We survey harbours, lakes and coastal cables, and we build our own field equipment. We need a torpedo-shaped autonomous underwater vehicle that can run a line and then stop and hover over a target. Two people launch it from a small workboat by crane, carry it in a van and stand it on deck between dives.

It must carry our magnetometer (84 x 68 x 60 mm), electric-field probe (30 mm diameter, 260 mm long) and flanged hydrophone (22 mm body). It also takes our 164 mm velocity log and an acoustic positioning transducer. It works in fresh water and seawater. If power fails, it must come up by itself. One pull by hand must stop all motors while tracking stays alive.

We have turning, milling, sheet-metal, welding and plastics shops. Regular suppliers cast, mould, laminate, extrude, print and coat parts, and make circuit boards.

| Item | Target or limit |
|---|---|
| Volume | 12 a year |
| Depth; sealing | 300 m; IP68 |
| Endurance | 10 h at 500 W mean draw |
| Battery supply | 50.4 V nominal, to suit our chargers |
| Cruising speed | 1 m/s |
| Hover | against 0.3 m/s from the side |
| Extra payload | 5 kg in air, 2 litres or more, up to 270 x 180 x 50 mm |
| Size on its stand | 3.3 x 0.8 x 1.0 m |
| Mass in air, without extra payload | 135 kg |
| Magnetometer to nearest motor | 450 mm or more |
| Satellite antenna above hull | 350 mm or more |
| Build cost, without survey sensors | €70,000 |

The designer's answer:

## What the sea and the crane ask

At 300 m the pressure is 1,025 × 9.81 × 300 = 3.0 MPa. From the side, about 0.85 m² in 0.3 m/s drags 0.5 × 1,025 × 0.85 × 1.1 × 0.3² = 43 N. I estimate 60 N ahead at 1 m/s, to be tested.

For lifting I take 135 kg plus 50 kg of trapped water. The centre of gravity lies nearer the stern ring, which takes about 63%, or 117 kg. A snatch at sea can double the load to 234 kg, too much for a ring of 200 kg, and the trapped water is a guess, so each bought ring is rated at 300 kg. The spreader bar isn't in the model yet; with the payload it takes 2 × 190 = 380 kg, so a rating of 400 kg leaves too little for that guess and must be raised. Its ends are 884 mm apart, like the rings, which keeps the slings upright; its crane eye is about 330 mm from the stern end, over the centre of gravity, and slings of 0.6 m hold it above the mast. A proof lift has to show that frames and clamps carry it too.

## Four choices that set the layout

| Question | Chosen | Rejected, and why |
|---|---|---|
| Steering at rest | six fixed thrusters | stern propeller and fins: no side force at zero speed |
| Dry hull | two 640 mm tubes on a centre ring | one 1,416 mm tube: buckles at about 1.5 times the working pressure, against 3.5 |
| Outer skin | formed plastic sheet | glass laminate: moulds and hand lay-up for only 12 sets a year |
| Magnetometer | cage on a stern boom | on the tail's end: 138 mm from a motor |

The dry hull is 270 mm in diameter inside a flooded 300 mm skin. The 12 mm between them holds frames, foam and wet cables, and the four tunnels pass through flooded ends, not through the dry hull.

## A dry hull that opens from either end

The tube wall is 7.5 mm of 6061-T6. Hoop stress is 3.0 × 135 / 7.5 = 54 MPa, and 74 MPa where a 2 mm locating dimple leaves 5.5 mm. The cap is 20 mm thick. Treated as freely supported at 129 mm radius it sees about 155 MPa, before the local rise at its ports. At the M3 threads near its middle a hole roughly doubles that, to 300 MPa against a yield of 276 MPa, so the cap must be recalculated and, if need be, thickened; every hull also needs a pressure test.

Two O-rings seal each tube joint. Ten M4 screws draw a cap home, and three of them serve as jacking screws. Each chassis comes out with its cap and docks on the centre ring by guide pins and a blind-mate connector.

The tube's girth shrinks about 0.5 mm at depth. The split frames therefore clamp it through conical washers, whose force falls from 2.1 to 1.4 kN a side but does not vanish.

## Six motors without shaft seals

All motors are flooded, potted outrunners on polymer bushes. Running flooded removes the shaft seals, and direct drive the gearboxes. Torques below scale with thrust, shared equally by each pair; the thrust ratings are estimates without screens, to be tested with them.

| Axis | Needed | Rated, two units | Torque needed / rated, each |
|---|---|---|---|
| Surge | 60 N | 150 N | 0.6 / 1.5 N m |
| Sway | 43 N | 62 N | 0.35 / 0.5 N m |
| Heave | 12 N to hold down the reserve buoyancy | 62 N | 0.1 / 0.5 N m |

There is no reducer. A side motor's 100 N peak presses 126 mm² of bush flange at 0.8 MPa. On its bracket, 100 N × 97 mm gives 9.7 N m, about 140 N in each of two M5 screws. The stern sway spider has the longest arm: 43 N × 119 mm = 5.1 N m. Over 5 mm from screw line to heel that is 1.0 kN, shared by two M5 screws.

The side propellers are of opposite hand, so their torques cancel when running ahead. In a turn on the spot they add, and the vehicle heels.

A hand could reach a turning propeller through an open tunnel or duct, so both ends of all six have screens with bars 6.8 mm apart. At the sway tunnels the hull is slimmer and leaves only 96 mm from its axis. There the screens are 3.5 mm thick instead of 5 and sit 1.4 mm clear of the tail cone: a hard push can press one onto the smooth cone, but not onto the blades. A duct's outlet screen is printed with it and has a hole for the tail cone; its inlet screen lies round the nose cone and is held to the spider by four M3 screws. The key must still be taken away before anyone handles the vehicle.

## Staying level and coming up

Foam in the tail carries the boom, and foam round the tubes carries removable steel plates. I estimate 1.2 kg of reserve buoyancy in seawater. Sixteen keel plates weigh 0.40 kg each in water, 6.3 kg together. About 2.9 kg comes off for fresh water. The other 3.4 kg covers a 5 kg payload of 2 litres, which weighs 3.0 kg there. The payload takes the place of the plates under the third frame.

## Boom, mast and stand

Four 14 mm rods on a 54 mm square carry the cage. With 100 N at the cage's far end, 0.60 m out, and each rod bending alone, stress is 60 N m / 4 / 269 mm³ = 56 MPa at the root, and about 84 MPa where the cross tie's M4 hole passes through a rod. Cage and cross tie are acetal, which is non-magnetic.

The height limit leaves room for a fixed mast, so no hinge is needed. Its 40 x 5 mm post sees about 10 MPa from a 100 N hand pull at the top. Two cradles with sliding feet support the vehicle ashore. It lies loose in them and swims without them. On deck and in the van a roll or hard braking could tip it onto someone, so it needs six straps, which aren't modelled yet and must be used. Two run from each lifting ring down and outward to fixed points, aft from the stern ring and forward from the bow one. One more on each side runs from a fixed point aft to one forward, with a turn through the end window of each cradle's foot. Braking at 0.8 g pulls 140 kg with 1.1 kN, or about 0.9 kN in each of two slanting straps. Both pull on one ring, with up to 1.8 kN together; the rings are rated at 150 kg, or 1.5 kN, from the side, so unless the straps' angles keep the pull below that, stronger rings are needed.

## How twelve sets a year are made

| Pieces | Material | Process and what it asks |
|---|---|---|
| Tubes, ring, caps | 6061-T6 | turned and milled; seal fits allow for hard anodising |
| Frames | 6061-T6 | flat bar rolled to one radius |
| Middle skins | ASA | cut flat, bent hot; single curvature |
| Nose and tail shells | ASA | vacuum formed; upper and lower share a plug |
| Tunnels, ducts, screens, propellers, mast head | PA12 | powder printed; no tooling |
| Spiders, stern rib, dock plates | 5052-H32 | laser cut flat plate |
| Weights, transducer guard | stainless steel 316 | laser cut; guard welded with wire bars |
| Cage and cross tie | acetal | routed plate |
| Fairing and skids | HDPE | routed plate |
| Floats | subsea foam | routed, or bent hot |

The cost limit decides the skin: flat-cut ASA needs no laminate moulds. It also favours printed parts and repeated laser-cut spiders.

The plastic skins grow more than the hull. Each middle skin is fixed at its aft end and slides forward into a 3.5 mm gap.

## Bought units, power and leads

Four bought 50.4 V, 29 Ah modules sit low in the tubes. Peak motor current is 2 × 12 + 4 × 5 = 44 A, behind a 60 A fuse and a contactor. A magnetic key in the contactor's coil circuit cuts the motors only; computer, radio and transducer stay on. Sensors, computer, converters, controllers and connectors are bought.

Wet leads run under the skin through notches in frames and caps. The side thrusters have a plug at the pod, so a pod comes off alone. Sensor leads run between the boom rods.

## Building and opening it

1. Build each chassis on its cap, join the hull and test it under vacuum.
2. Clamp on frames, bond foam, and fit struts and motor frames, with the boom on the stern one.
3. Add tunnels, cage and side thrusters.
4. Lay the wet leads, fit the middle skins, with the mast on the upper aft one, plug in the leads, then close the nose and tail shells.
5. Add fairing, guard, lifting rings and keel plates; trim in a tank.

With the nose or tail shell off, a tunnel half unscrews for access to its propeller. Charging needs no shell taken off: the socket is drawn out through a bunged hole in the nose.

## Check against the brief

| Target | Verdict |
|---|---|
| 12 a year | met: no process needs a larger batch |
| 300 m; IP68 | to be tested; tube wall 74 MPa at its thinnest, caps about 155 MPa, but 300 MPa at threads, to be resolved first |
| 10 h at 500 W | not shown for cold water; with a tenth kept back: 4 × 50.4 × 29 × 0.9 / 500 = 10.5 h when new, and 10 h until about 5% is lost to cold and ageing together. Modules of 25 Ah would give 9.1 h, and the tubes have no room for bigger ones, so their cells, five abreast, hold 5.8 Ah instead of 5. How many dives that ageing takes is still to be checked, and any weight they add must be matched in foam. Capacity in cold water has to be measured too; if the losses pass 5%, the tubes must grow to take bigger modules |
| 50.4 V | met: 14 cells in series × 3.6 V |
| 1 m/s | to be tested with screens on; 150 N without them, against an estimated 60 N |
| 0.3 m/s from the side | to be tested with screens on; 62 N without them, against 43 N |
| Payload | size met: a room of 300 x 200 x 55 mm for 270 x 180 x 50 mm; to be tested for trim; a dense one in fresh water may pitch the vehicle 2° |
| Size | met: 2,997 x 716 x 881 mm, feet down and tie tail included |
| Two people, crane and van | to be tried; at about 120 kg it needs a crane or hoist into the van too |
| 135 kg | to be weighed; specified at 120 kg, as a tally of all pieces gives about that with skids |
| Magnetometer distance | met: about 540 mm |
| Antenna height | met: 395 mm to its underside |
| Sensors, log and transducer | met: each has its seat; the log clears the floor by 20 mm |
| Surfaces without power | to be tested in both waters |
| One pull stops motors | to be tested |
| €70,000 | not costed, which must be done before release; ASA skins, printed parts and repeated plates serve it |

Weak spots that stay open:

- There is no drop weight, so a leak of little more than a litre uses up the reserve. One that lets go without power has to be added.
- The centre of gravity is only an estimated 13 to 18 mm below the centre of buoyancy, so heel in turns must be tried. Rated torque, 2 × 1.5 N m, gives about 8 to 12°; if that is too much, ballast must go lower or thrust in turns be limited.

Open points:

- The thrust that the screens cost has to be measured, above all in the sway tunnels, which have only 62 - 43 = 19 N to spare.
- That thrust, the proof lift, the caps' stress, the strap load, the spreader bar, the drop weight, the build cost and the cold capacity and ageing of the battery cells all hold up its release.

design.py (build123d, millimetres) builds the pieces and their assembly, and ends with product, the parts list, where each made piece names the folder of its shop programs. Its other words: bodies: what moves as one, the first standing still; joins: how the copies of a body hold; joints: a tree, each at 0 in the pose drawn; after: joints that move first; holds_by: the pair that keeps a setting, or hand, or load; stops: copies that meet at the end of a range; cables: drawn only; order: each copy with the way it comes from, and how far; show: about six seconds of the product at work; comes_out: pulls right out; carries: the load of its use; yearly: how many are made in a year; spec: the ratings, loads, sizes and flows of such a product; drives: what moves each axis; tools: tool points with their payload; balances: it walks, flies, swims or balances. Part 1 of 5:

FILE: design.py
"""Hovering survey AUV: a flooded yellow skin round a pressure hull, six thrusters, mast, sensor boom and skids."""

from dataclasses import dataclass
from functools import cache
from math import acos, asin, atan, cos, degrees, pi, radians, sin, sqrt, tan

from build123d import *


# Stations run forward from the stern seam; heights count from the hull axis; angles round the hull from the top toward port.
AXIS_Z = 208
HULL_R, SKIN = 150, 3
SKIN_R = HULL_R - SKIN
MID_SEAM, BOW_SEAM, SEAM = 790, 1480, 1
# Each middle skin is fixed at its aft end and grows forward into a gap of its own: by 3 when it is 40 K warmer than the hull.
GROWTH_GAP, GROWTH_SLOT, GROWTH_ROOM = 3.5, 9, 2  # slots under its screws, and what its openings are lengthened by
TAIL_END, TAIL_START, TAIL_END_R = -472, -50, 69
TAIL_ARC = ((TAIL_START - TAIL_END) ** 2 + (HULL_R - TAIL_END_R) ** 2) / (2 * (HULL_R - TAIL_END_R))
NOSE_START, NOSE_ARCS, NOSE_KNEE = 1497, (1100, 260, 60), 15
SKIN_SCREW_A, SEAM_SCREW_A, SKIN_SCREW_X = 60, 45, 11
TAIL_SCREW_X, TAIL_SCREW_A, NOSE_SCREW_A = -430, 55, 70
TAIL_SCREW_HOLE, NOSE_SCREW_HOLE = 6.5, 5.5  # the shells grow under the heads of these screws
HAND_HOLE_X, HAND_HOLE_A, HAND_HOLE_D = 1548, 62, 90  # to port, over the power switch and the charging socket's clip
NOSE_VENT_X, NOSE_VENT_A, NOSE_VENT_D = 1845, 52, 8
VENT_X, VENT_Z, VENT_L, VENT_W, DRAIN_A, DRAIN_D = (298, 545, 870, 1172), 46, 25, 5, 104, 5
AIR_HOLE_X, AIR_HOLE_D = {"tail": -28, "aft": 225, "fore": 1050, "nose": 1508}, 6  # let the air out at the crown
KEEL_DRAIN_X, KEEL_DRAIN_D = (60, 200, 410, 850, 1050, 1330), 8

# Sizes hold before anodising, which adds half its thickness to every face
HARD_COAT, PLAIN_COAT = 0.02, 0.01

# Pressure hull, from tube 280 x 12.5. At 300 m its wall carries 54 MPa; it buckles at over three times that depth
TUBE_R, TUBE_BORE_R, TUBE_L = 135, 127.5, 640
PILOT_R, PILOT_L, SEAL_R, SEAL_L, LEAD_IN = 130, 18, 129, 48, 2
UNDERCUT_R, UNDERCUT_W = 131, 8  # the O-rings pass the radial screw holes without touching them
SPIGOT_L, SPIGOT_BORE_R, PILOT_PLAY, SEAL_PLAY = 46, 116, 0.05, 0.08  # a side, as coated
CORD, GROOVE_W, GROOVE_DEPTH, GROOVE_X = 3.53, 4.8, 2.8, (24, 32)  # ISO 3601 groove
SPIGOT_PILOT_R, SPIGOT_SEAL_R, GROOVE_R = (r - 2 * HARD_COAT for r in (PILOT_R - PILOT_PLAY, SEAL_R - SEAL_PLAY, SEAL_R - GROOVE_DEPTH))
HULL_SCREWS, HULL_SCREW_X = 12, 10
CAP_SCREWS, CAP_SCREW_R, TUBE_RIM_R, TUBE_RIM_L, TUBE_RIM_RAMP = 10, 134.5, 138.5, 24, 8
JACK_A = (72, 180, 288)  # three of a cap's own screws, put in here, push it out past its O-rings
CENTRE_X, RING_HALF, RING_R, RING_BORE_R, RING_RELIEF_R, RING_RELIEF_HALF, RING_LAND_X = 740, 68, 141, 114, 123, 65, 32
RING_FLAT, RING_FLAT_X, RING_POCKET_R, RING_POCKET_X = 138, (-60, 14), 131, (18, 56)
STERN_CAP_X, BOW_CAP_X = CENTRE_X - RING_HALF - TUBE_L, CENTRE_X + RING_HALF + TUBE_L
CAP_OUT, CAP_IN, LUG_L, LUG_BORE_R, LUG_W = 6, 14, 50, 141, 30  # four lugs carry skins and shells, and leave the plugs open to the hand
LUG_A = [s * a for s in (1, -1) for a in (SKIN_SCREW_A, 180 - SKIN_SCREW_A)]
NOTCH_A, NOTCH_W, NOTCH_R, NOTCH_CORNER = (0, 110, -110), 32, 136, 6.5
# Three ports on top take slim plugs; three a side look past the heave tunnel and take full-size ones, with 24 between their sleeves; two below take none.
PORT_PITCH, PORT_Y, PORT_Z, CROWN_PORT_Z = 45, 94, 92, 102
TOP_PORTS = [(0, CROWN_PORT_Z), (PORT_PITCH, PORT_Z), (-PORT_PITCH, PORT_Z)]
PORTS = [*TOP_PORTS, *((y, k * PORT_PITCH) for y in (PORT_Y, -PORT_Y) for k in (1, 0, -1)), (PORT_PITCH, -PORT_Z), (-PORT_PITCH, -PORT_Z)]
ANODE_AT, ANODE_D, ANODE_T, ANODE_SEAT = (0, -90), 44, 12, 0.5
FRAME_X, FRAME_W, FRAME_GAP = (105, 288, 535, 915, 1192), 40, 4
FRAME_EYE_X, FRAME_SKID_X, FRAME_SKID_A = 10, -12, 155
CLAMP_X, CLAMP_Y, CLAMP_Z, CLAMP_WALL_Y, CLAMP_NOTCH = 14.5, 140.5, 8, 135.5, 11
# At 300 m the tube's girth shrinks 0.53. Two clamp screws a side follow it, each on twelve conical washers 9 x 4.3 x 1 in series, 15.6 high when free.
# Fitted, each washer is pressed 0.07 and carries 940 MPa; at depth the 2.1 kN of a side fall to 1.4.
WASHER_STACK_D, WASHER_STACK_H, CLAMP_SCREW_L = 9, 14.8, 35
DIMPLE_D, DIMPLE_DEPTH, DOG_D, LOCATING_SCREW_L = 6, 2, 5.5, 12  # a dog point in the keel sets each frame's station and roll
CABLE_NOTCH_W, CABLE_NOTCH_R, AIR_NOTCH_A, AIR_NOTCH_R = 9, 138, 6.5, 142

# Chassis in each tube, measured inward from the tube's end
STANDOFF_L, STANDOFF_AT = 50, (62, 84)
BULKHEAD_R, BULKHEAD_T, BULKHEAD_WINDOW_R = 125, 10, 90  # 2.5 a side for the tube's raw bore and for warm plastic
MODULE_X, CELL_D, CELL_L, CELL_PITCH, CELLS = (202, 442), 21.5, 70, 22.5, (10, 7)
MODULE_SCREW_X, MODULE_SCREW_Y = 4 * CELL_PITCH, 1.5 * CELL_PITCH  # each screw stands in the gap between four cells
RAIL, RAIL_L, LOW_RAIL_AT, TOP_RAIL_AT = 12, 500, (MODULE_SCREW_Y, -94), (100, 6)
RAIL_X = CAP_IN + STANDOFF_L + BULKHEAD_T
HOLDER_T, MODULE_SOCKET, MODULE_SOCKET_BOX = 12, (-60, 70), (28, 20)
MODULE_Z, MODULE_H = LOW_RAIL_AT[1] + RAIL / 2, 80
TRAY_T, TRAY_L, TRAY_W, TRAY_SCREW_X = 2, 470, 212, (100, 322, 544)
TRAY_Z = TOP_RAIL_AT[1] + RAIL / 2 + TRAY_T
ESC_AT, ESC_W, ESC_L, ESC_H, ESC_EAR, ESC_SCREW, ESC_TERMINAL, PAD_T = (29, 35), 52, 64, 17, 3, 28, 16, 1
BOARD_T, BOARD_LIFT, BOARD_INSET = 1.6, 6, 5
POWER_BOARD, POWER_BOARD_AT = (160, 130), (176, -6)
CONTROL_BOARD, CONTROL_BOARD_AT = (110, 90), (305, -25)
POWER_OUTLETS, OUTLET_PEG = [(-52, (k - 2.5) * 19) for k in range(6)], (5.33, -5.62)  # Mega-Fit headers
POWER_PLUGS = {"plus": (66, 40), "minus": (66, -9), "signals": (-72, 0), **{f"motor {k}": at for k, at in enumerate(POWER_OUTLETS, 1)}}
CONTROL_PLUGS = {"computer": (-32, 36), "depth": (-14, 36), "signals": (10, 36), "coil": (32, 36), "key": (-32, -36), "stern leak": (-12, -36), "bow leak": (8, -36), "supply": (32, -36)}
LEAK_PROBE_Z, LEAK_PROBE = -114, (16, 20, 4)
# Each chassis docks on the centre ring as it goes home: two tapered pins lift and carry its far end, then a drawer connector mates.
DOCK_Z, DOCK_T, DOCK_R, DOCK_BAR_H, DOCK_SCREW_R, DOCK_SCREW_A = 39, 5, 126.5, 60, 120, (62, 80)
DOCK_X = TUBE_L - SPIGOT_L - DOCK_T
DOCK_BODY, DOCK_NOSE, DOCK_CORNER, DOCK_FLANGE, DOCK_FLANGE_T, DOCK_FLANGE_SCREW_Y = (110, 36), (104, 30), 6, 140, 3, 63
DOCK_PLUG_Z, DOCK_SOCKET_Z, DOCK_SOCKET_DEPTH = (-12, 26), (-8, 18), 15
GUIDE_Y, GUIDE_D, GUIDE_HOLE, GUIDE_L, GUIDE_TIP = 85, 10, 10.8, 40, (3, 14)
# Bought units on the trays: place, length, width, height
# Contactor and fuse stand in one lane and the junction block in the other, so that every link has room for its two crimps and every lead for its bends.
BOW_UNITS = {"Contactor": ((315, 34), 56, 56, 52), "Main fuse": ((441, 34), 70, 28, 28), "Junction block": ((360, -46), 44, 100, 30)}
STERN_UNITS = {"Computer": ((165, 0), 120, 110, 46), "Converter 12 V": ((425, -45), 84, 56, 22), "Converter 24 V": ((425, 25), 84, 56, 22), "Inertial unit": ((512, -68), 56, 56, 34)}
UNIT_INSET = 7

# Tunnels, and the frames in nose and tail that carry them
TUNNEL_R, TUNNEL_WALL, TUNNEL_PLAY = 60.5, 2, 1
SCREEN_Z, SCREEN_T, SCREEN_BAR, SCREEN_PITCH, SCREEN_RIM = 122, 5, 1.2, 8, 3
SWAY_SCREEN = (92.5, 3.5)  # height and thickness, between the tail cone's tip at 91.1 and the tunnel's lowest edge at 96.3
TUNNEL_FLANGE_R, TUNNEL_FLANGE_T, TUNNEL_SCREW_R, TUNNEL_SCREW_A = 75, 4, 69.5, (50, 155, 230, 335)
TUNNEL_FLANGE_FLATS, TUNNEL_NOTCH_W = (136, 126), 7  # a tunnel half draws out between struts and floats and leaves the lead behind
SPIDER_T, SPIDER_R, SPIDER_REACH, ARM_W, ARM_FILLET, SPIDER_SCREW_Y = 10, 76, 81, 8, 4, 45
STRUT_D, STRUT_L, STRUT_AT, STUD_L = 14, 212, 78, 10.5
BOOM_STRUT_AT = (30, 71)  # four more struts pass the stern sway tunnel and carry the boom
RIB_T, RIB_WINDOWS = 10, (((92, 30), 44), ((28, 35), 36))
STERN_RIB_X, BOW_RIB_X = STERN_CAP_X - CAP_OUT - STRUT_L - RIB_T, BOW_CAP_X + CAP_OUT + STRUT_L
STERN_HEAVE_X, STERN_SWAY_X = STERN_RIB_X + RIB_T + SPIDER_REACH, -315
BOW_HEAVE_X, BOW_SWAY_X = BOW_RIB_X - SPIDER_REACH, BOW_RIB_X + RIB_T + SPIDER_REACH
SPINE_REACH = STERN_RIB_X - STERN_SWAY_X

# Foam in the tail carries the boom, and foam round the tubes the keel plates. With all its plates the vehicle floats level and 1 % light in seawater.
# Plates in the nose set the pitch, and sliding the keel plates in their slots sets it finely
FLOAT_Z, FLOAT_FLANK = 1, 2.5
SIDE_FLOAT_X, SIDE_CHANNELS, AIR_GROOVE = (-202, -52), ((103, 58), (86, 86)), (12, 128)  # channels: half width and height; groove: width and floor
TAIL_FLOAT_X, TAIL_CHANNEL = (-390, -203), (38, 79)
SHOULDER_L, SHOULDER_PITCH, SHOULDER_T, SHOULDER_A = 67, 68, 10, (8, 106)
SHOULDER_ROWS = {196: 2, 412: 3, 595: 1, 1053: 3, 1314: 3}  # the middle of each row, and its stations
SHOULDER_X = [x + (k - (n - 1) / 2) * SHOULDER_PITCH for x, n in SHOULDER_ROWS.items() for k in range(n)]
WEIGHTS, WEIGHT_T, WEIGHT_R, WEIGHT_TOP, WEIGHT_NOTCH, WEIGHT_STUD_L = 2, 4, 120, -67, (26, 28), 80
KEEL_STACKS, PAYLOAD_FRAME = {0: 4, 2: 6, 3: 6}, 2  # by frame, counted from 0 at the stern: its plates
KEEL_PLATE, KEEL_PLATE_OFFSET, KEEL_SLIDE = (200, 80), 20, 20
KEEL_STUD_X, KEEL_STUD_L, KEEL_STUD_SEAT, KEEL_STUD_HOLE = 12, 50, 7, 16
PAYLOAD_CABLE_X, PAYLOAD_CABLE_A = 460, 120  # to port, a slot for the payload's lead


@dataclass(frozen=True)
class Thruster:
    """A flooded outrunner thruster. z runs downstream from the spider's face."""

    shaft: float
    bush_d: float
    bush_l: float
    bush_flange: float
    pilot: float
    tube_d: float
    shoulder_d: float
    stator_d: float
    stack: float
    ring_d: float
    hub_d: float
    lead_r: float
    lead_d: float
    sleeve_d: float
    prop_d: float
    pitch: float
    chord: float
    nose_l: float
    tail_l: float

    tube_top = property(lambda t: STATOR_Z + t.stack + END_TURNS + 2)
    base_z = property(lambda t: t.tube_top + BUSH_FLANGE_T + END_PLAY)
    ring_top = property(lambda t: t.base_z + BASE_BOSS + BASE_STEP)
    base_top = property(lambda t: t.ring_top + BASE_STEP)
    head_d = property(lambda t: t.shaft + 3)
    hub_top = property(lambda t: t.base_top + HUB_WEB)
    screw_r = property(lambda t: t.hub_d / 2 - 4.5)
    drive_r = property(lambda t: t.stator_d / 2 - 6)


PILOT_H, MOUNT_T, STATOR_Z, END_TURNS, BUSH_FLANGE_T, END_PLAY = 10, 8, 13, 3, 1, 0.1
BASE_BOSS, BASE_STEP, RING_WALL, AIR_GAP, HUB_WEB, HUB_Z, COLLAR_L, CONE_SEAT = 2, 4, 2, 0.5, 3, 9.5, 8, 6
SHAFT_END, SHAFT_HEAD, SHAFT_PRESS, BORE_LEAD, BLADES = -21, 1.5, 0.03, 0.4, 3
# The bushes' bore is reamed 0.03 over and coats to 0.01 under. Pressing then closes a bush by 0.05 and water by 0.01, which leaves 0.05 to run in
SHAFT_PLAY, BUSH_PRESS, BUSH_BORE_OVER = 0.11, 0.04, 0.03
MOTOR_PILOT_PLAY, SEAT_BOND = 0.02, 0.03  # a side, as coated
# A heave rotor is a cup with its mouth down: four holes through base, hub and cone let the air out and flush bush and stator
ROTOR_VENT_D, ROTOR_VENT_R, ROTOR_VENT_A = 4, 12, (60, 120, 240, 300)
SMALL = Thruster(6, 8, 8, 12, 14, 12, 16, 30, 20, 39, 44, 11, 4.5, 5.8, 118, 76, 36, 30, 34)
LARGE = Thruster(8, 10, 10, 15, 18, 16, 22, 52, 24, 63, 68, 19, 7, 9, 132, 110, 46, 66, 54)
SIDE_X, SIDE_Y = 745, 235
DUCT_R, DUCT_BORE_R, DUCT_Z, DUCT_EXIT_R, DUCT_RIB = 80, 68, (-13, 77), 76, 3
DUCT_EAR_R, DUCT_EAR_D, DUCT_STUD_Z, DUCT_STUD_A, DUCT_STUD = 84, 12, 62, 11, (7, 1.5)
OUTLET_SCREEN_Z, OUTLET_SCREEN_R, OUTLET_SCREEN_HOLE = 71.5, 74, 35  # printed with the duct; the tail cone turns in its hole
INLET_SCREEN_R, INLET_SCREEN_HOLE, INLET_SCREEN_SCREW_R = 67.5, 34.5, 46
PAD_HALF, PAD_L, PAD_SCREW_Y, PAD_SCREW_Z = 22, 62, 84, (14, 48)
BRACKET_T, BRACKET_FLANGE, BRACKET_TIP_Y, BRACKET_SCREW_X, SHIM_T = 6, 5, 79, 12, 0.5
SIDE_NOTCH = (PAD_L + 8, 72, 6)
SIDE_CABLE_X, SIDE_CABLE_A, SIDE_CABLE_SLOT = 1000, 145, (64, 24)  # a thruster's plug passes the slot

# Fairing, acoustic units and deck fittings
FAIRING_X, FAIRING_WIDEST_X, FAIRING_HALF_W, FAIRING_NOSE_R, FAIRING_TIP, FAIRING_TOP = (412, 953), 790, 80, 48, 2, 161
FAIRING_BORE, FAIRING_BORE_DEPTH = 22, 7
SLEEVE_D, SLEEVE_HOLE = 14, 15.5  # carry the fairing screws' load to the frames
SONAR_X, SONAR_NECK, SONAR_HOLE = 720, 42, 46
GUARD_R, GUARD_H, GUARD_WIRE, GUARD_BARS, GUARD_FOOT_R, GUARD_T, GUARD_SCREW_R = 26, 84, 3, 6, 36, 3, 32
GUARD_HOOP_W, GUARD_HOOP_Z, GUARD_SEAT = 3.5, (22, 54), 3.1
LOG_D, LOG_Z, LOG_PLAY = 164, (-152, -168, -188), 3
LOG_NECK, LOG_STEM, LOG_BOLT_R, LOG_BOLT_SEAT, LOG_DOWEL_D, LOG_DOWEL_L = 56, 20, 22, 7.5, 4, 10
BOW_ANTENNA_X, BOW_ANTENNA_A = 1377, 50
BOW_ANTENNA_HOLE, BOW_ANTENNA_FOOT = 12.5, (20, 8)

# Mast
MAST_X = FRAME_X[0]
SADDLE_L, SADDLE_W, SADDLE_TOP, SADDLE_WINDOW = 154, 82, 157, (124, 44)
FOOT_L, FOOT_W, FOOT_T, BOSS_D, BOSS_H, POST_SEAT, FOOT_SCREW = 148, 76, 6, 50, 18, 3, (13, 29)
RIM_T, RIM_W, RIM_LOBE = 2, 6, 6
POST_D, POST_WALL, POST_PLAY, POST_SCREW = 40, 5, 0.15, 13
STUB_X, KEY_X = 41, -45
KEY_D, KEY_H, KEY_TAB, KEY_POCKET, MAGNET_D, MAGNET_T = 18, 6, (4, 10), 4, 14, 4
HEAD_L, HEAD_W, HEAD_Z, HEAD_H, CAP_H, HEAD_WALL = 148, 78, 408, 134, 41, 3
HEAD_FILLET, HEAD_SEAM_Z, HEAD_SEAM, HEAD_VENT_X, HEAD_VENT = 8, (25, 82), (0.8, 0.5), (-52, 0, 52), (2.5, 27)
HEAD_PANEL_X, HEAD_PANEL_TOP = (-48, -4), 106
HEAD_SOCKET, HEAD_SCREW_Z, HEAD_DRAIN_AT, PILLAR_AT, PILLAR_D, DECK_T = 40, (15, 30), (32, 22), (54, 25), 12, 3
HEAD_UNIT_X, COMPASS_SCREW_X, COMPASS_BOX = 48, 9, (30, 30, 20)
BEACON_BOX, BEACON_SCREW_Y, LENS_D, LENS_OUT = (30, 36, 76), 13, 16, 17  # its lens stands out of the head's floor and flashes round the horizon
POST_Z = SADDLE_TOP + POST_SEAT
POST_L = HEAD_Z + HEAD_SOCKET - POST_Z
TIE_X, TIE_W, TIE_T, TIE_TAIL = (-24, 32), 4.8, 1.4, 62
MAST_SLOT_X, MAST_SLOT, STUB_HOLE = 62, (44, 34), 18

# Boom and sensor cage
BOOM_PLATE_OUT, BOOM_PLATE_IN, BOOM_CUP_BORE, BOOM_CABLE_D, BUNDLE_D = 3, 14, (61, 69), 36, 13
BOOM_CUP_L = STERN_RIB_X - STRUT_L - TAIL_END
ROD_D, ROD_AT, ROD_L, ROD_PLAY = 14, 27, 534, 0.2
FERRULE_D, FERRULE_NECK_D, FERRULE_L, FERRULE_FLOOR, FERRULE_SEAT = 22, 17, 22, 4, 2
ROD_X = TAIL_END - BOOM_PLATE_OUT + FERRULE_SEAT - FERRULE_FLOOR
CROSS_TIE_X, CROSS_TIE_T, BELLY, BELLY_CORNER, BELLY_HOLE = -612, 20, 44, 12, 36
SCALLOP_R, SCALLOP_DEPTH = 18, 8
CAGE_X, CAGE_FRAME_X, CAGE_FRAME_T, CAGE_FRAME_W, PRONG_W, CAGE_POST, RELIEF_R = -896, 105, 15, 33, 27, 13, 3.5
OVAL_L, OVAL_W, OVAL_END_R = 182, 52, 34
OVAL_SIDE_R = ((OVAL_L - OVAL_END_R) ** 2 + OVAL_W**2 - OVAL_END_R**2) / (2 * (OVAL_W - OVAL_END_R))
CAGE_PLATE_T, CAGE_PLATE_Z, CAGE_DECK_T, CAGE_DECK_Z, CAGE_FILLET, CAGE_PLAY = 20, (260, -170), 15, 68, 4.5, 0.2
CAGE_SCREW_Z, LEAD_TOP, LEAD_SLEEVE_D = 12, 247, 12
HYDROPHONE_X, HYDROPHONE_D, HYDROPHONE_SCREW_Y = -54, 22, 18
PROBE_X, PROBE_D, PROBE_Z, PROBE_CLAMP_T, PROBE_CLAMP_SCREW, PROBE_SLIT = 36, 30, (-25, 140, 235), 15, (23, -12), 3.5
MAG_X, MAG_L, MAG_H, MAG_TIE_X = -24, 84, 60, 24
SPARE_X, SPARE_SCREW = -24, (20, 43)  # four M5 threads for a further light sensor

# Skids. The vehicle lies loose in them and is lifted out by its rings; they stay ashore.
SKID_T, YOKE_HALF, HORN_W, HORN_TOP, YOKE_BOTTOM, YOKE_TOP = 25, 205, 28, 88, -AXIS_Z, -128
YOKE_BOLT_R, YOKE_SLEEVE_D = 205, 12  # holes for the sleeved M8 bolts that only a mission which lands on the seabed takes
SKID_BOLT_Y, SKID_BOLT_Z, SKID_TRAVEL = 176, -148, 30
SKID_OVERRUN, SKID_SLOTS = 3, (10.4, 12.5)  # one slot guides and the other is free, so that a foot can tilt without wedging
SKID_PIN_Y, SKID_PIN_D, SKID_PIN_HOLE, SKID_STEP = 155, 8, 8.3, 15
SKID_HALF, SKID_TOE_R, SKID_TOP, SKID_FILLET = 358, 42, -124, 6
HEEL_Y, HEEL_L, HEEL_H, HEEL_PLAY = 146, 56, 12, 0.5  # two heels of each foot reach under its yoke, so that the skid stands at every height

# ISO metric screws and their holes
PITCH = {3: 0.5, 4: 0.7, 5: 0.8, 6: 1, 8: 1.25, 10: 1.5, 12: 1, 14: 1.5, 16: 1.5, 24: 1.5}
TAP_DRILL = {3: 2.5, 4: 3.3, 5: 4.2, 6: 5, 8: 6.8, 10: 8.5, 14: 12.5, 16: 14.5, 24: 22.5}
CLEARANCE = {3: 3.4, 4: 4.5, 5: 5.5, 6: 6.6, 8: 9, 10: 11}
CAP_HEAD = {3: (5.5, 2.5), 4: (7, 3), 5: (8.5, 4), 6: (10, 5), 8: (13, 6), 10: (16, 8)}
BUTTON_HEAD, SUNK_HEAD, SINK = {4: 7.6, 10: 17.5}, 2.24, 0.2
POINT = 0.3  # of a 118 degree drill, in diameters
BOND = 0.1  # room for glue

X, Y, Z = Vector(1, 0, 0), Vector(0, 1, 0), Vector(0, 0, 1)
BOTH = (1, -1)
CORNERS = [(1, 1), (-1, 1), (-1, -1), (1, -1)]
ON_BASE = (Align.CENTER, Align.CENTER, Align.MIN)
UNDER_TOP = (Align.CENTER, Align.CENTER, Align.MAX)


def polar(r, angle, z=0.0):
    return Vector(r * cos(radians(angle)), r * sin(radians(angle)), z)


def round_hull(x, r, angle):
    return Vector(x, r * sin(radians(angle)), r * cos(radians(angle)))


def inward(angle):
    return round_hull(0, -1, angle)


def plain(at, along, d, depth):
    return {"at": Vector(at), "along": Vector(along), "d": d, "depth": depth}


def clear(at, along, m, depth):
    return plain(at, along, CLEARANCE[m], depth)


def sunk(at, along, m, depth):
    return {**clear(at, along, m, depth), "countersink": round(SUNK_HEAD * m + 2 * SINK, 2)}


def tapped(at, along, m, length):
    """A thread of that length, with room for the tap's lead under it."""
    return {**plain(at, along, TAP_DRILL[m], length + 2 * PITCH[m]), "tap": m, "tap_depth": length, "pitch": PITCH[m]}


def drill(holes):
    """Cuts the holes out of the piece that is being built."""
    tools = []
    for h in holes:
        r, depth = h["d"] / 2, h["depth"]
        mouth = h.get("countersink", h.get("tap", h["d"])) / 2
        side = [(mouth + 0.5, -0.5), (r, mouth - r)] if "countersink" in h else [(mouth, h["tap_depth"]), (r, h["tap_depth"])] if "tap" in h else []
        outline = [(0, -1.5), (side[0][0] if side else r, -1.5), *side, (r, depth), (0, depth + POINT * h["d"])]
        face = Face(Wire.make_polygon([(u, 0, v) for u, v in outline]))
        tools.append(Solid.revolve(face, 360, Axis.Z).moved(Location(Plane(h["at"], z_dir=h["along"]))))
    add(tools, mode=Mode.SUBTRACT)


def half_section(points, plane=Plane.XZ):
    with BuildSketch(plane) as sketch:
        with BuildLine():
            Polyline(*points, close=True)
        make_face()
    return sketch.sketch


def stadium(length, width, z=0.0):
    with BuildSketch(Plane.XY.offset(z)) as sketch:
        SlotOverall(length, width)
    return sketch.sketch


def rounded(points, radius):
    with BuildSketch() as sketch:
        with BuildLine():
            FilletPolyline(*points, radius=radius, close=True)
        make_face()
    return sketch.sketch


def symmetric(points):
    """An outline from its right half, given from bottom to top."""
    return [*points, *((-x, y) for x, y in reversed(points))]


# ---------------------------------------------------------------- pressure hull


def hull_screw_ring(x, r):
    return [(round_hull(x, r, k * 360 / HULL_SCREWS), inward(k * 360 / HULL_SCREWS)) for k in range(HULL_SCREWS)]


def tube_mouth(undercut=False):
    """The bore at each end: a pilot for the screws, then the seal land behind a 15 degree lead-in."""
    step = (PILOT_R - SEAL_R) / tan(radians(15))
    return [(0, PILOT_R + 0.6), (LEAD_IN, PILOT_R), *(tube_undercut() if undercut else []), (PILOT_L, PILOT_R), (PILOT_L + step, SEAL_R), (SEAL_L, SEAL_R), (SEAL_L + 3, TUBE_BORE_R)]


def tube_undercut():
    first, last = (HULL_SCREW_X + s * UNDERCUT_W / 2 for s in (-1, 1))
    flank = (UNDERCUT_R - PILOT_R) / tan(radians(30))
    return [(first - flank, PILOT_R), (first, UNDERCUT_R), (last, UNDERCUT_R), (last + flank, PILOT_R)]


def spigot(grooves=True):
    """The outside of a spigot, from its shoulder to its tip."""
    pilot, seal, root = SPIGOT_PILOT_R, SPIGOT_SEAL_R, GROOVE_R
    cuts = [p for x in GROOVE_X for p in ((x, seal), (x, root), (x + GROOVE_W, root), (x + GROOVE_W, seal))] if grooves else []
    return [(0, pilot), (PILOT_L - 1, pilot), (PILOT_L + 1, seal), *cuts, (SPIGOT_L - 1, seal), (SPIGOT_L, seal - 1)]


def cap_screw_ring(x):
    return [round_hull(x, CAP_SCREW_R, (k + 0.5) * 360 / CAP_SCREWS) for k in range(CAP_SCREWS)]


def tube_holes():
    """Radial screws into the centre ring; the cap's screws run along the hull, and are long enough to draw it in over its O-rings."""
    return [sunk(p, way, 6, 9) for p, way in hull_screw_ring(TUBE_L - HULL_SCREW_X, TUBE_RIM_R)], [tapped(p, X, 4, 20.5) for p in cap_screw_ring(0)]


DIMPLE_X = sorted({x - STERN_CAP_X if x < CENTRE_X else BOW_CAP_X - x for x in FRAME_X})


def tube_rim():
    return [(0, TUBE_RIM_R), (TUBE_RIM_L, TUBE_RIM_R), (TUBE_RIM_L + TUBE_RIM_RAMP, TUBE_R)]


@cache
def make_pressure_tube():
    outline = [*reversed(tube_rim()), *tube_mouth(), *((TUBE_L - x, r) for x, r in [*reversed(tube_mouth(True)), *tube_rim()])]
    with BuildPart() as tube:
        revolve(half_section(outline, Plane.XY), Axis.X)
        with Locations(*((x, 0, DIMPLE_DEPTH - TUBE_R) for x in DIMPLE_X)):
            Cylinder(DIMPLE_D / 2, 2 * DIMPLE_DEPTH, align=UNDER_TOP, mode=Mode.SUBTRACT)
        drill(sum(tube_holes(), []))
    return tube.part


def spigot_holes(x):
    return [tapped(p, way, 6, 9.2) for p, way in hull_screw_ring(x, SPIGOT_PILOT_R)]


def cap_outer_holes():
    ports = [tapped((-CAP_OUT, y, z), X, 14, CAP_OUT + CAP_IN + 3.5) for y, z in PORTS]
    struts = [tapped((-CAP_OUT, sy * STRUT_AT, sz * STRUT_AT), X, 8, STUD_L + 1.3) for sy, sz in CORNERS]
    return [*ports, *struts, tapped((ANODE_SEAT - CAP_OUT, *ANODE_AT), X, 6, 10)]


def cap_inner_holes():
    standoffs = [tapped((CAP_IN, sy * STANDOFF_AT[0], sz * STANDOFF_AT[1]), -X, 5, 9.5) for sy, sz in CORNERS]
    controllers = [tapped((CAP_IN, sy * ESC_AT[0], sz * ESC_AT[1] + s * ESC_SCREW), -X, 3, 7.5) for sy, sz in CORNERS for s in BOTH]
    return [*standoffs, *controllers]


def cap_flange_holes():
    return [clear(p, X, 4, CAP_OUT + 1) for p in cap_screw_ring(-CAP_OUT)]


def cap_jack_holes():
    return [tapped(round_hull(-CAP_OUT, CAP_SCREW_R, a), X, 4, CAP_OUT + 1.5) for a in JACK_A]


def cap_radial_holes():
    return [tapped(round_hull(-STERN_CAP_X + s * SKIN_SCREW_X, SKIN_R, a), inward(a), 4, 8.5) for s in BOTH for a in LUG_A]


def lug_gaps():
    """What is cut from the cap's rim between its lugs."""
    with BuildSketch(Plane.YZ.offset(-CAP_OUT)) as sketch:
        Circle(SKIN_R + 10)
        Circle(LUG_BORE_R - 10, mode=Mode.SUBTRACT)
        for a in LUG_A[:2]:
            Rectangle(LUG_W, 3 * SKIN_R, rotation=a, mode=Mode.SUBTRACT)
    return sketch.sketch


def cable_notches():
    """Ways for the wet cables through the cap's flange."""
    with BuildSketch(Plane.YZ) as sketch:
        for a in NOTCH_A:
            with Locations(Rot(0, 0, -a) * Pos(0, NOTCH_R + 15)):
                RectangleRounded(NOTCH_W, 30, NOTCH_CORNER)
    return sketch.sketch


@cache
def make_end_cap():
    outline = [(-CAP_OUT, 0), (-CAP_OUT, LUG_BORE_R), (-LUG_L, LUG_BORE_R), (-LUG_L, SKIN_R), (0, SKIN_R), *spigot(), (SPIGOT_L, SPIGOT_BORE_R), (CAP_IN, SPIGOT_BORE_R), (CAP_IN, 0)]
    with BuildPart() as cap:
        revolve(half_section(outline, Plane.XY), Axis.X)
        extrude(lug_gaps(), LUG_L, dir=-X, mode=Mode.SUBTRACT)
        extrude(cable_notches(), -LUG_L, mode=Mode.SUBTRACT)
        with BuildSketch(Plane.YZ.offset(-CAP_OUT)), Locations(ANODE_AT):
            Circle(ANODE_D / 2 + 1)
        extrude(amount=ANODE_SEAT, mode=Mode.SUBTRACT)
        drill(cap_outer_holes() + cap_inner_holes() + cap_flange_holes() + cap_jack_holes() + cap_radial_holes())
    return cap.part


def ring_transducer_holes():
    return [tapped((SONAR_X - CENTRE_X, 0, RING_FLAT), -Z, 24, RING_FLAT - RING_RELIEF_R + 4.5)]


LOG_BOLTS, LOG_DOWEL = [polar(LOG_BOLT_R, a) for a in (0, 90, 180, 270)], polar(LOG_BOLT_R, 45)


def ring_log_holes():
    """The velocity log is piloted by its stem, held by four bolts outside its face seal, and clocked by a dowel."""
    seat = Vector(SONAR_X - CENTRE_X, 0, -RING_FLAT)
    return [plain(seat, Z, LOG_STEM, RING_FLAT - RING_RELIEF_R + 2), *(tapped(seat + p, Z, 5, 8.8) for p in LOG_BOLTS)], [plain(seat + LOG_DOWEL, Z, LOG_DOWEL_D, LOG_DOWEL_L / 2 + 1)]


def dock_screw_ring(x):
    return [round_hull(x, DOCK_SCREW_R, s * a) for s in BOTH for a in DOCK_SCREW_A]


def ring_dock_holes():
    return [tapped(p, -s * X, 4, 8.5) for s in BOTH for p in dock_screw_ring(s * (RING_HALF + SPIGOT_L))]


def ring_pad_holes(side):
    return [tapped((SIDE_X - CENTRE_X - z, side * RING_FLAT, s * BRACKET_SCREW_X), -side * Y, 5, 7.6) for z in PAD_SCREW_Z for s in BOTH]


def ring_radial_holes():
    angles = [s * a for s in BOTH for a in (SEAM_SCREW_A, 180 - SEAM_SCREW_A)]
    skins = [tapped(round_hull(MID_SEAM - CENTRE_X + s * SKIN_SCREW_X, SKIN_R, a), inward(a), 4, 8.5) for s in BOTH for a in angles]
    return [*skins, *(h for s in BOTH for h in spigot_holes(s * (RING_HALF + HULL_SCREW_X)))]


@cache
def make_centre_ring():
    end = RING_HALF + SPIGOT_L
    outside = [*((-RING_HALF - x, r) for x, r in reversed(spigot())), (-RING_HALF, RING_R), (RING_LAND_X, RING_R), (RING_LAND_X, SKIN_R), (RING_HALF, SKIN_R), *((RING_HALF + x, r) for x, r in spigot())]
    pocket = [(RING_POCKET_X[1], RING_RELIEF_R), (RING_POCKET_X[1], RING_POCKET_R), (RING_POCKET_X[0], RING_POCKET_R), (RING_POCKET_X[0], RING_RELIEF_R)]
    inside = [(end, RING_BORE_R), (RING_RELIEF_HALF, RING_BORE_R), (RING_RELIEF_HALF, RING_RELIEF_R), *pocket, (-RING_RELIEF_HALF, RING_RELIEF_R), (-RING_RELIEF_HALF, RING_BORE_R), (-end, RING_BORE_R)]
    with BuildPart() as ring:
        revolve(half_section(outside + inside, Plane.XY), Axis.X)
        with Locations(*(Rot(a, 0, 0) * Pos(sum(RING_FLAT_X) / 2, 0, RING_FLAT) for a in (0, 90, 180, 270))):
            Box(RING_FLAT_X[1] - RING_FLAT_X[0], 80, 10, align=ON_BASE, mode=Mode.SUBTRACT)
        drill(ring_transducer_holes() + sum(ring_log_holes(), []) + ring_pad_holes(1) + ring_pad_holes(-1) + ring_radial_holes() + ring_dock_holes())
    return ring.part


FRAME_R = (TUBE_R + SKIN_R) / 2
FRAME_END_A = 90 - degrees(asin(FRAME_GAP / 2 / FRAME_R))


def frame_band(side):
    """Half a band of flat bar, above or below the axis."""
    with BuildSketch(Plane((0, 0, 0), X, X.cross(round_hull(0, 1, FRAME_END_A + (0 if side > 0 else 180))))) as sketch:
        with Locations((0, FRAME_R)):
            Rectangle(FRAME_W, SKIN_R - TUBE_R)
    return sketch.sketch


def clamp_holes():
    return [clear((sx * CLAMP_X, sy * CLAMP_Y, CLAMP_Z), -Z, 4, CLAMP_Z) for sx, sy in CORNERS]


def upper_frame_holes():
    mast = [tapped((sx * FOOT_SCREW[0], sy * FOOT_SCREW[1], sqrt(SKIN_R**2 - FOOT_SCREW[1] ** 2)), -Z, 6, 15.5) for sx, sy in CORNERS]
    return [*mast, *clamp_holes(), tapped((FRAME_EYE_X, 0, SKIN_R), -Z, 10, 15.5)]


def lower_frame_holes():
    belly = [tapped(round_hull(FRAME_SKID_X, SKIN_R, s * FRAME_SKID_A), inward(s * FRAME_SKID_A), 8, 15) for s in BOTH]
    clamp = [tapped((sx * CLAMP_X, sy * CLAMP_Y, -FRAME_GAP / 2), -Z, 4, 12) for sx, sy in CORNERS]
    return [*belly, *clamp, tapped((0, 0, -SKIN_R), Z, 8, 15), *keel_stud_holes()]


def keel_stud_holes():
    """Blind, so that no stud can be run in against the tube."""
    return [tapped((s * KEEL_STUD_X, 0, -SKIN_R), Z, 6, KEEL_STUD_SEAT + 0.5) for s in BOTH]


def clamp_notches(edge):
    """Seats for the clamp screws' washers in one edge of the band."""
    with BuildSketch(Plane.YZ.offset(edge * FRAME_W / 2)) as sketch:
        with Locations(*((s * (CLAMP_WALL_Y + 10), CLAMP_Z + 25) for s in BOTH)):
            RectangleRounded(20, 50, 1.7)
    return sketch.sketch


def frame_notches(upper):
    """Above, a way for the air along the crown; below, two ways for cables."""
    with BuildSketch(Plane.YZ.offset(FRAME_W / 2)) as sketch:
        for a in [AIR_NOTCH_A] if upper else NOTCH_A[1:]:
            with Locations(Rot(0, 0, -a) * Pos(0, (AIR_NOTCH_R if upper else CABLE_NOTCH_R) + 12)):
                SlotOverall(24, CABLE_NOTCH_W, rotation=90)
    return sketch.sketch


@cache
def make_upper_frame():
    with BuildPart() as frame:
        revolve(frame_band(1), Axis.X, 2 * FRAME_END_A)
        for edge in BOTH:
            extrude(clamp_notches(edge), -edge * CLAMP_NOTCH, mode=Mode.SUBTRACT)
        extrude(frame_notches(True), -FRAME_W, mode=Mode.SUBTRACT)
        drill(upper_frame_holes())
    return frame.part


@cache
def make_lower_frame():
    with BuildPart() as frame:
        revolve(frame_band(-1), Axis.X, 2 * FRAME_END_A)
        extrude(frame_notches(False), -FRAME_W, mode=Mode.SUBTRACT)
        drill(lower_frame_holes())
    return frame.part




def nose_arcs():
    """Centre, radius, and first and last slope of the nose's three tangent arcs."""
    big, mid, tip = NOSE_ARCS
    first = radians(NOSE_KNEE)
    second = acos((big * (1 - cos(first)) + mid * cos(first) - HULL_R) / (mid - tip))
    c1 = Vector(NOSE_START, HULL_R - big)
    c2 = c1 + Vector(sin(first), cos(first)) * (big - mid)
    c3 = c2 + Vector(sin(second), cos(second)) * (mid - tip)
    return [(c1, big, 0, first), (c2, mid, first, second), (c3, tip, second, pi / 2)]


def tail_arcs(end=TAIL_END, inset=0.0):
    return [(Vector(TAIL_START, HULL_R - TAIL_ARC), TAIL_ARC, 0, asin((end - TAIL_START) / (TAIL_ARC - inset)))]


def on_hull(x, angle, inset=0.0):
    """The point of the skin at a station, and the way into the hull there."""
    slope, r = 0, HULL_R - inset
    if x > NOSE_START or x < TAIL_START:
        arcs = nose_arcs() if x > 0 else tail_arcs()
        centre, radius = next(((c, q) for c, q, _, last in arcs if x <= c.X + (q - inset) * sin(last)), arcs[0][:2])
        slope = asin((x - centre.X) / (radius - inset))
        r = centre.Y + (radius - inset) * cos(slope)
    return round_hull(x, r, angle), -round_hull(sin(slope), cos(slope), angle)


def hull_radius(x, inset=0.0):
    return on_hull(x, 0, inset)[0].Z


def end_section(bow, inset=0.0, past=0.0):
    """Half the long section of nose or tail, from its seam; past lengthens it at its open ends."""
    start = BOW_SEAM + SEAM / 2 - past if bow else -SEAM / 2 + past
    arcs = nose_arcs() if bow else tail_arcs(TAIL_END - past, inset)
    with BuildSketch() as sketch:
        with BuildLine():
            Polyline((start, 0), (start, HULL_R - inset), (arcs[0][0].X, HULL_R - inset))
            for centre, radius, first, last in arcs:
                arc = ThreePointArc(*(centre + Vector(sin(a), cos(a)) * (radius - inset) for a in (first, (first + last) / 2, last)))
            Polyline(arc @ 1, *([] if bow else [((arc @ 1).X, 0)]), (start, 0))
        make_face()
    return sketch.sketch


def shell_screws(bow):
    """They fix a nose or tail shell to its end cap."""
    return [sunk(*on_hull(BOW_SEAM + SKIN_SCREW_X if bow else -SKIN_SCREW_X, s * SKIN_SCREW_A), 4, SKIN + 1) for s in BOTH]


def shell_sliding_screws(bow):
    """At the bow rib and the boom plate a shell slides under button heads."""
    x, a, d = (on_rib(0)[0].X - SKIN * on_rib(0)[1].X, NOSE_SCREW_A, NOSE_SCREW_HOLE) if bow else (TAIL_SCREW_X, TAIL_SCREW_A, TAIL_SCREW_HOLE)
    return [plain(*on_hull(x, s * a), d, SKIN + 1) for s in BOTH]


def shell_air_holes(bow):
    """In the lower shell they are drains."""
    vents = [plain(*on_hull(NOSE_VENT_X, s * NOSE_VENT_A), NOSE_VENT_D, SKIN + 1) for s in BOTH] if bow else []
    return [plain(*on_hull(AIR_HOLE_X["nose" if bow else "tail"], 0), AIR_HOLE_D, SKIN + 1), *vents]


def on_rib(angle):
    return on_hull(BOW_RIB_X + RIB_T / 2, angle, SKIN)


MOUTH_R = TUNNEL_R + TUNNEL_WALL + TUNNEL_PLAY


HAND_HOLE = Plane(round_hull(HAND_HOLE_X, HULL_R, HAND_HOLE_A), X, -inward(HAND_HOLE_A))


def hand_hole(margin=0.0):
    with BuildSketch(HAND_HOLE) as sketch:
        Circle(HAND_HOLE_D / 2 + margin)
    return sketch.sketch


def end_shell(bow, heave_x, sway_x):
    with BuildPart() as shell:
        revolve(end_section(bow), Axis.X, 180)
        revolve(end_section(bow, SKIN, 5), Axis.X, 180, mode=Mode.SUBTRACT)
        split(bisect_by=Plane.XY.offset(SEAM / 2))
        with Locations((heave_x, 0, 0), Location((sway_x, 0, 0), (90, 0, 0))):
            Cylinder(MOUTH_R, 3 * HULL_R, rotation=(0, 0, -90), mode=Mode.SUBTRACT)
        drill([*shell_screws(bow), *shell_sliding_screws(bow), *shell_air_holes(bow)])
    return shell.part


@cache
def make_nose_shell():
    return end_shell(True, BOW_HEAVE_X, BOW_SWAY_X)


@cache
def make_upper_nose_shell():
    with BuildPart() as shell:
        add(make_nose_shell())
        extrude(hand_hole(), 20, both=True, mode=Mode.SUBTRACT)
    return shell.part


@cache
def make_tail_shell():
    return end_shell(False, STERN_HEAVE_X, STERN_SWAY_X)


def skin_span(bow):
    """First and last station of a middle skin, and the angle at its long edges."""
    ends = (MID_SEAM + GROWTH_GAP / 2, BOW_SEAM + SEAM / 2 - GROWTH_GAP) if bow else (SEAM / 2, MID_SEAM - GROWTH_GAP / 2)
    return *ends, 90 - degrees(asin(SEAM / 2 / HULL_R))


def skin_screws(bow):
    """They fix a middle skin at its aft end, to the stern cap or the centre ring."""
    x, a = (MID_SEAM + SKIN_SCREW_X, SEAM_SCREW_A) if bow else (SKIN_SCREW_X, SKIN_SCREW_A)
    return [sunk(*on_hull(x, s * a), 4, SKIN + 1) for s in BOTH]


# At its forward end a middle skin slides under button heads.
SEAM_SCREWS = [(x - SKIN_SCREW_X, s * a) for x, a in ((MID_SEAM, SEAM_SCREW_A), (BOW_SEAM, SKIN_SCREW_A)) for s in BOTH]


def growing(x, angle, d, length=0):
    """An opening round something that stands on the hull, lengthened toward the skin's fixed end."""
    return x - GROWTH_ROOM / 2, angle, length + d + GROWTH_ROOM, d


def skin_openings(bow, upper):
    """Holes and slots of a middle skin: station, angle from its crown, length along the hull, length round it."""
    eye = [FRAME_X[1] + FRAME_EYE_X, FRAME_X[4] - FRAME_EYE_X]
    belly = [FRAME_X[1] + FRAME_SKID_X, FRAME_X[PAYLOAD_FRAME] + FRAME_SKID_X, FRAME_X[4] - FRAME_SKID_X]
    found = [(x - GROWTH_ROOM / 2, a, GROWTH_SLOT, CLEARANCE[4]) for x, a in SEAM_SCREWS]
    if upper:
        found += [growing(SONAR_X, 0, SONAR_HOLE), (AIR_HOLE_X["fore" if bow else "aft"], 0, AIR_HOLE_D, AIR_HOLE_D)]
        found += [growing(x, 0, 18) for x in eye] + [growing(x + FRAME_EYE_X, 0, SLEEVE_D + 3) for x in FRAME_X[2:4]]
        found += [(MAST_X + sx * FOOT_SCREW[0], sy * degrees(asin(FOOT_SCREW[1] / HULL_R)), 9, 9) for sx, sy in CORNERS]
        found += [(MAST_SLOT_X, 0, *MAST_SLOT), (MAST_X + STUB_X, 0, STUB_HOLE, STUB_HOLE), (BOW_ANTENNA_X, BOW_ANTENNA_A, BOW_ANTENNA_HOLE, BOW_ANTENNA_HOLE)]
    else:
        found += [growing(x, s * (180 - FRAME_SKID_A), YOKE_SLEEVE_D + 3) for x in belly for s in BOTH] + [(x, 0, KEEL_DRAIN_D, KEEL_DRAIN_D) for x in KEEL_DRAIN_X]
        found += [(SIDE_CABLE_X, s * (180 - SIDE_CABLE_A), *SIDE_CABLE_SLOT) for s in BOTH] + [(PAYLOAD_CABLE_X, PAYLOAD_CABLE_A - 180, *SIDE_CABLE_SLOT)]
        found += [growing(FRAME_X[k], 0, KEEL_STUD_HOLE, 2 * KEEL_STUD_X) for k in KEEL_STACKS]
    first, last, _ = skin_span(bow)
    return [o for o in found if first < o[0] < last]


def side_notch():
    """Where a thruster's bracket passes the skin."""
    with BuildSketch(Plane.XZ) as sketch:
        with Locations((SIDE_X - PAD_L / 2, 0)):
            RectangleRounded(*SIDE_NOTCH)
    return sketch.sketch


def log_opening():
    """The lower skins come off past the velocity log, which stays sealed in the hull."""
    with BuildSketch() as sketch:
        with Locations((SONAR_X, 0)):
            Circle(LOG_D / 2 + LOG_PLAY)
    return sketch.sketch


def vent_stations(bow):
    return [x for x in VENT_X if (x > MID_SEAM) == bow]


def vents(bow):
    """Slots in the flanks of an upper skin."""
    with BuildSketch(Plane.XZ) as sketch:
        with Locations(*((x, VENT_Z) for x in vent_stations(bow))):
            SlotOverall(VENT_L, VENT_W, rotation=90)
    return sketch.sketch


def drains(bow):
    return [plain(*on_hull(x, s * (180 - DRAIN_A)), DRAIN_D, SKIN + 1) for x in vent_stations(bow) for s in BOTH]

def middle_skin(bow, upper):
    first, last, edge = skin_span(bow)
    with BuildPart() as skin:
        with BuildSketch(Plane.XY.rotated((90 - edge, 0, 0))):
            with Locations(((first + last) / 2, HULL_R - SKIN / 2)):
                Rectangle(last - first, SKIN)
        revolve(axis=Axis.X, revolution_arc=2 * edge)
        if not bow:
            extrude(side_notch(), HULL_R + 1, both=True, mode=Mode.SUBTRACT)
        for x, a, along, across in skin_openings(bow, upper):
            with BuildSketch(Plane(round_hull(x, HULL_R + 1, a), X, -inward(a))):
                if along == across:
                    Circle(along / 2)
                else:
                    SlotOverall(along, across)
            extrude(amount=-10, mode=Mode.SUBTRACT)
        if upper:
            extrude(vents(bow), HULL_R + 1, both=True, mode=Mode.SUBTRACT)
        else:
            extrude(log_opening(), HULL_R + 1, mode=Mode.SUBTRACT)
        drill(skin_screws(bow) + ([] if upper else drains(bow)))
    return skin.part


@cache
def make_upper_aft_skin():
    return middle_skin(False, True)


@cache
def make_lower_aft_skin():
    return middle_skin(False, False)


@cache
def make_upper_fore_skin():
    return middle_skin(True, True)


@cache
def make_lower_fore_skin():
    return middle_skin(True, False)


# ---------------------------------------------------------------- frames in nose and tail


def strut_holes():
    return [tapped((0, 0, STRUT_L), -Z, 6, 14)], [plain((STRUT_D / 2, 0, 30), -X, 5, STRUT_D + 1)]


def strut_outline():
    r = STRUT_D / 2
    return [(3.2, -STUD_L), (4, 0.8 - STUD_L), (4, -2.5), (3.1, -2.5), (3.1, 0), (r - 0.5, 0), (r, 0.5), (r, STRUT_L - 0.5), (r - 0.5, STRUT_L)]


@cache
def make_strut():
    """Screwed into the cap by a tommy bar through its cross hole."""
    with BuildPart() as strut:
        revolve(half_section([(0, -STUD_L), *strut_outline(), (0, STRUT_L)]), Axis.Z)
        drill(sum(strut_holes(), []))
    return strut.part


BOOM_STRUTS = [(sx * BOOM_STRUT_AT[0], sy * BOOM_STRUT_AT[1]) for sx, sy in CORNERS]


def rib_cutouts(bow):
    """Every window passes a plug."""
    with BuildSketch() as sketch:
        for (u, v), d in RIB_WINDOWS if bow else RIB_WINDOWS[1:]:
            with GridLocations(2 * u, 2 * v, 2, 2):
                Circle(d / 2)
    struts = [(sx * STRUT_AT, sy * STRUT_AT) for sx, sy in CORNERS] + ([] if bow else BOOM_STRUTS)
    holes = [clear((u, v, RIB_T), -Z, 6, RIB_T + 1) for u, v in struts]
    holes += [clear(polar(SPIDER_SCREW_Y, a, RIB_T), -Z, 5, RIB_T + 1) for a in (0, 90, 180, 270)]
    return sketch.sketch, holes


@cache
def make_stern_rib():
    """No wider than its struts, so that the floats pass over it."""
    windows, holes = rib_cutouts(False)
    with BuildPart() as rib:
        with BuildSketch():
            RectangleRounded(2 * STRUT_AT + STRUT_D, 2 * STRUT_AT + STRUT_D, STRUT_D / 2)
        extrude(amount=RIB_T)
        extrude(windows, RIB_T, mode=Mode.SUBTRACT)
        drill(holes)
    return rib.part


def across(v):
    """A hull vector in the coordinates of a plate that stands across the hull."""
    return Vector(v.Y, v.Z, v.X)


def bow_rib_radii():
    return [hull_radius(BOW_RIB_X + z, SKIN + 0.05) for z in (0, RIB_T)]


def bow_rib_rim_holes():
    seats = [on_rib(s * a) for s in BOTH for a in (NOSE_SCREW_A, 180 - NOSE_SCREW_A)]
    return [tapped(across(p + way * 0.05 - X * BOW_RIB_X), across(way), 4, 8.5) for p, way in seats]


@cache
def make_bow_rib():
    windows, holes = rib_cutouts(True)
    with BuildPart() as rib:
        Cone(*bow_rib_radii(), RIB_T, align=ON_BASE)
        extrude(windows, RIB_T, mode=Mode.SUBTRACT)
        drill(holes + bow_rib_rim_holes())
    return rib.part


ARM_A = (45, 135, 225, 315)


def lead_slot(t):
    """Open to the rim of the hub, so that a motor's lead goes in and out with its plug on."""
    with BuildSketch() as sketch:
        with Locations((0, (t.lead_r + t.hub_d / 2 + t.sleeve_d) / 2)):
            SlotCenterToCenter(t.hub_d / 2 + t.sleeve_d - t.lead_r, t.sleeve_d, rotation=90)
    return sketch.sketch


def tunnel_windows():
    with BuildSketch() as sketch:
        Circle(TUNNEL_R)
        Circle(SMALL.hub_d / 2, mode=Mode.SUBTRACT)
        for a in ARM_A[:2]:
            Rectangle(3 * TUNNEL_R, ARM_W, rotation=a, mode=Mode.SUBTRACT)
        fillet([v for v in sketch.vertices() if abs(v.Y) > 1], ARM_FILLET)
        add(lead_slot(SMALL))
    return sketch.sketch


def hub_holes(t):
    """In a spider's hub: the pilot bore, two motor screws and two cone screws."""
    under = -SPIDER_T
    holes = [plain((0, 0, under), Z, t.pilot, SPIDER_T + 1), *(sunk(polar(t.screw_r, a, under), Z, 3, SPIDER_T + 1) for a in (45, 225))]
    return holes + [clear(polar(t.screw_r, a, under), Z, 3, SPIDER_T + 1) for a in (135, 315)]


def tunnel_flange_holes():
    return [tapped(polar(TUNNEL_SCREW_R, s * a), -Z, 4, SPIDER_T + 2) for a in TUNNEL_SCREW_A for s in BOTH]


def spider_edge_holes(reach):
    return [tapped((reach, s * SPIDER_SCREW_Y, -SPIDER_T / 2), -X, 5, 12) for s in BOTH]


def tunnel_spider(reach):
    with BuildPart() as spider:
        with BuildSketch():
            Circle(SPIDER_R)
            Rectangle(reach, 2 * SPIDER_R, align=(Align.MIN, Align.CENTER))
            add(tunnel_windows(), mode=Mode.SUBTRACT)
        extrude(amount=-SPIDER_T)
        drill(hub_holes(SMALL) + tunnel_flange_holes() + spider_edge_holes(reach))
    return spider.part


@cache
def make_tunnel_spider():
    return tunnel_spider(SPIDER_REACH)


@cache
def make_tail_spine():
    """The longer spider of the stern sway thruster."""
    return tunnel_spider(SPINE_REACH)


def float_plan(aft, fore):
    flank = [(x, hull_radius(x, SKIN + FLOAT_FLANK)) for x in (aft, (aft + fore) / 2, fore)]
    with BuildSketch(Plane.XY.offset(FLOAT_Z)) as sketch:
        with BuildLine():
            for s in BOTH:
                ThreePointArc(*((x, s * y) for x, y in flank))
            for x, y in flank[::2]:
                Line((x, -y), (x, y))
        make_face()
    return sketch.sketch


def domed_float(ends, channels):
    """Bonded into a tail shell, and lifts off with it; struts and cables lie in its channels."""
    with BuildPart() as block:
        extrude(float_plan(*ends), HULL_R, dir=Z)
        revolve(end_section(False, SKIN + BOND), Axis.X, 180, mode=Mode.INTERSECT)
        for half_width, height in channels:
            Box(-2 * TAIL_END, 2 * half_width, 2 * height, mode=Mode.SUBTRACT)
    return block.part


@cache
def make_side_float():
    """Lies on both sides of the heave tunnel; a groove lets the air along the crown."""
    with BuildPart() as block:
        add(domed_float(SIDE_FLOAT_X, SIDE_CHANNELS))
        with Locations((STERN_HEAVE_X, 0, 0)):
            Cylinder(MOUTH_R, HULL_R, align=ON_BASE, mode=Mode.SUBTRACT)
        with Locations((0, 0, AIR_GROOVE[1])):
            Box(-2 * TAIL_END, AIR_GROOVE[0], HULL_R, align=ON_BASE, mode=Mode.SUBTRACT)
    return block.part


@cache
def make_tail_float():
    with BuildPart() as block:
        add(domed_float(TAIL_FLOAT_X, [TAIL_CHANNEL]))
        with Locations((STERN_SWAY_X, 0, 0)):
            Cylinder(MOUTH_R, 2 * HULL_R, rotation=(90, 0, 0), mode=Mode.SUBTRACT)
    return block.part


@cache
def make_shoulder_float():
    """Lies on the pressure tube under the skin: two to a station, and a third over the keel where no lead crosses it."""
    with BuildPart() as pad:
        with BuildSketch():
            with Locations((0, TUBE_R + SHOULDER_T / 2)):
                Rectangle(SHOULDER_L, SHOULDER_T)
        revolve(axis=Axis.X, revolution_arc=SHOULDER_A[1] - SHOULDER_A[0])
    return pad.part


@cache
def make_trim_weight():
    with BuildPart() as weight:
        with BuildSketch():
            Circle(WEIGHT_R)
            split(bisect_by=Plane.XZ.offset(-WEIGHT_TOP))
            with Locations((0, WEIGHT_TOP)):
                RectangleRounded(*WEIGHT_NOTCH, 5, mode=Mode.SUBTRACT)
        extrude(amount=WEIGHT_T)
        drill(weight_holes())
    return weight.part


def weight_holes():
    return [clear((s * STRUT_AT, -STRUT_AT, WEIGHT_T), -Z, 6, WEIGHT_T + 1) for s in BOTH]


@cache
def make_keel_plate():
    """Hangs on two studs under a frame, with its long end away from tail shell and velocity log."""
    with BuildPart() as plate:
        with BuildSketch():
            with Locations((KEEL_PLATE_OFFSET, 0)):
                SlotOverall(*KEEL_PLATE)
            SlotCenterToCenter(2 * (KEEL_STUD_X + KEEL_SLIDE), CLEARANCE[6], mode=Mode.SUBTRACT)
        extrude(amount=WEIGHT_T)
    return plate.part


LEAD_BEND = 3.2 * SMALL.lead_d


def screen(r, z, hole=0.0):
    """Keeps hands off a propeller; a hole for its cone has a rim."""
    bars = 2 * int(r / SCREEN_PITCH - 0.5) + 1
    with BuildSketch(Plane.XY.offset(z)) as sketch:
        with GridLocations(SCREEN_PITCH, 0, bars, 1):
            Rectangle(SCREEN_BAR, 3 * r)
        with GridLocations(0, SCREEN_PITCH, 1, bars):
            Rectangle(3 * r, SCREEN_BAR)
        Circle(r, mode=Mode.INTERSECT)
        if hole:
            Circle(hole + SCREEN_RIM)
            Circle(hole, mode=Mode.SUBTRACT)
    return sketch.sketch
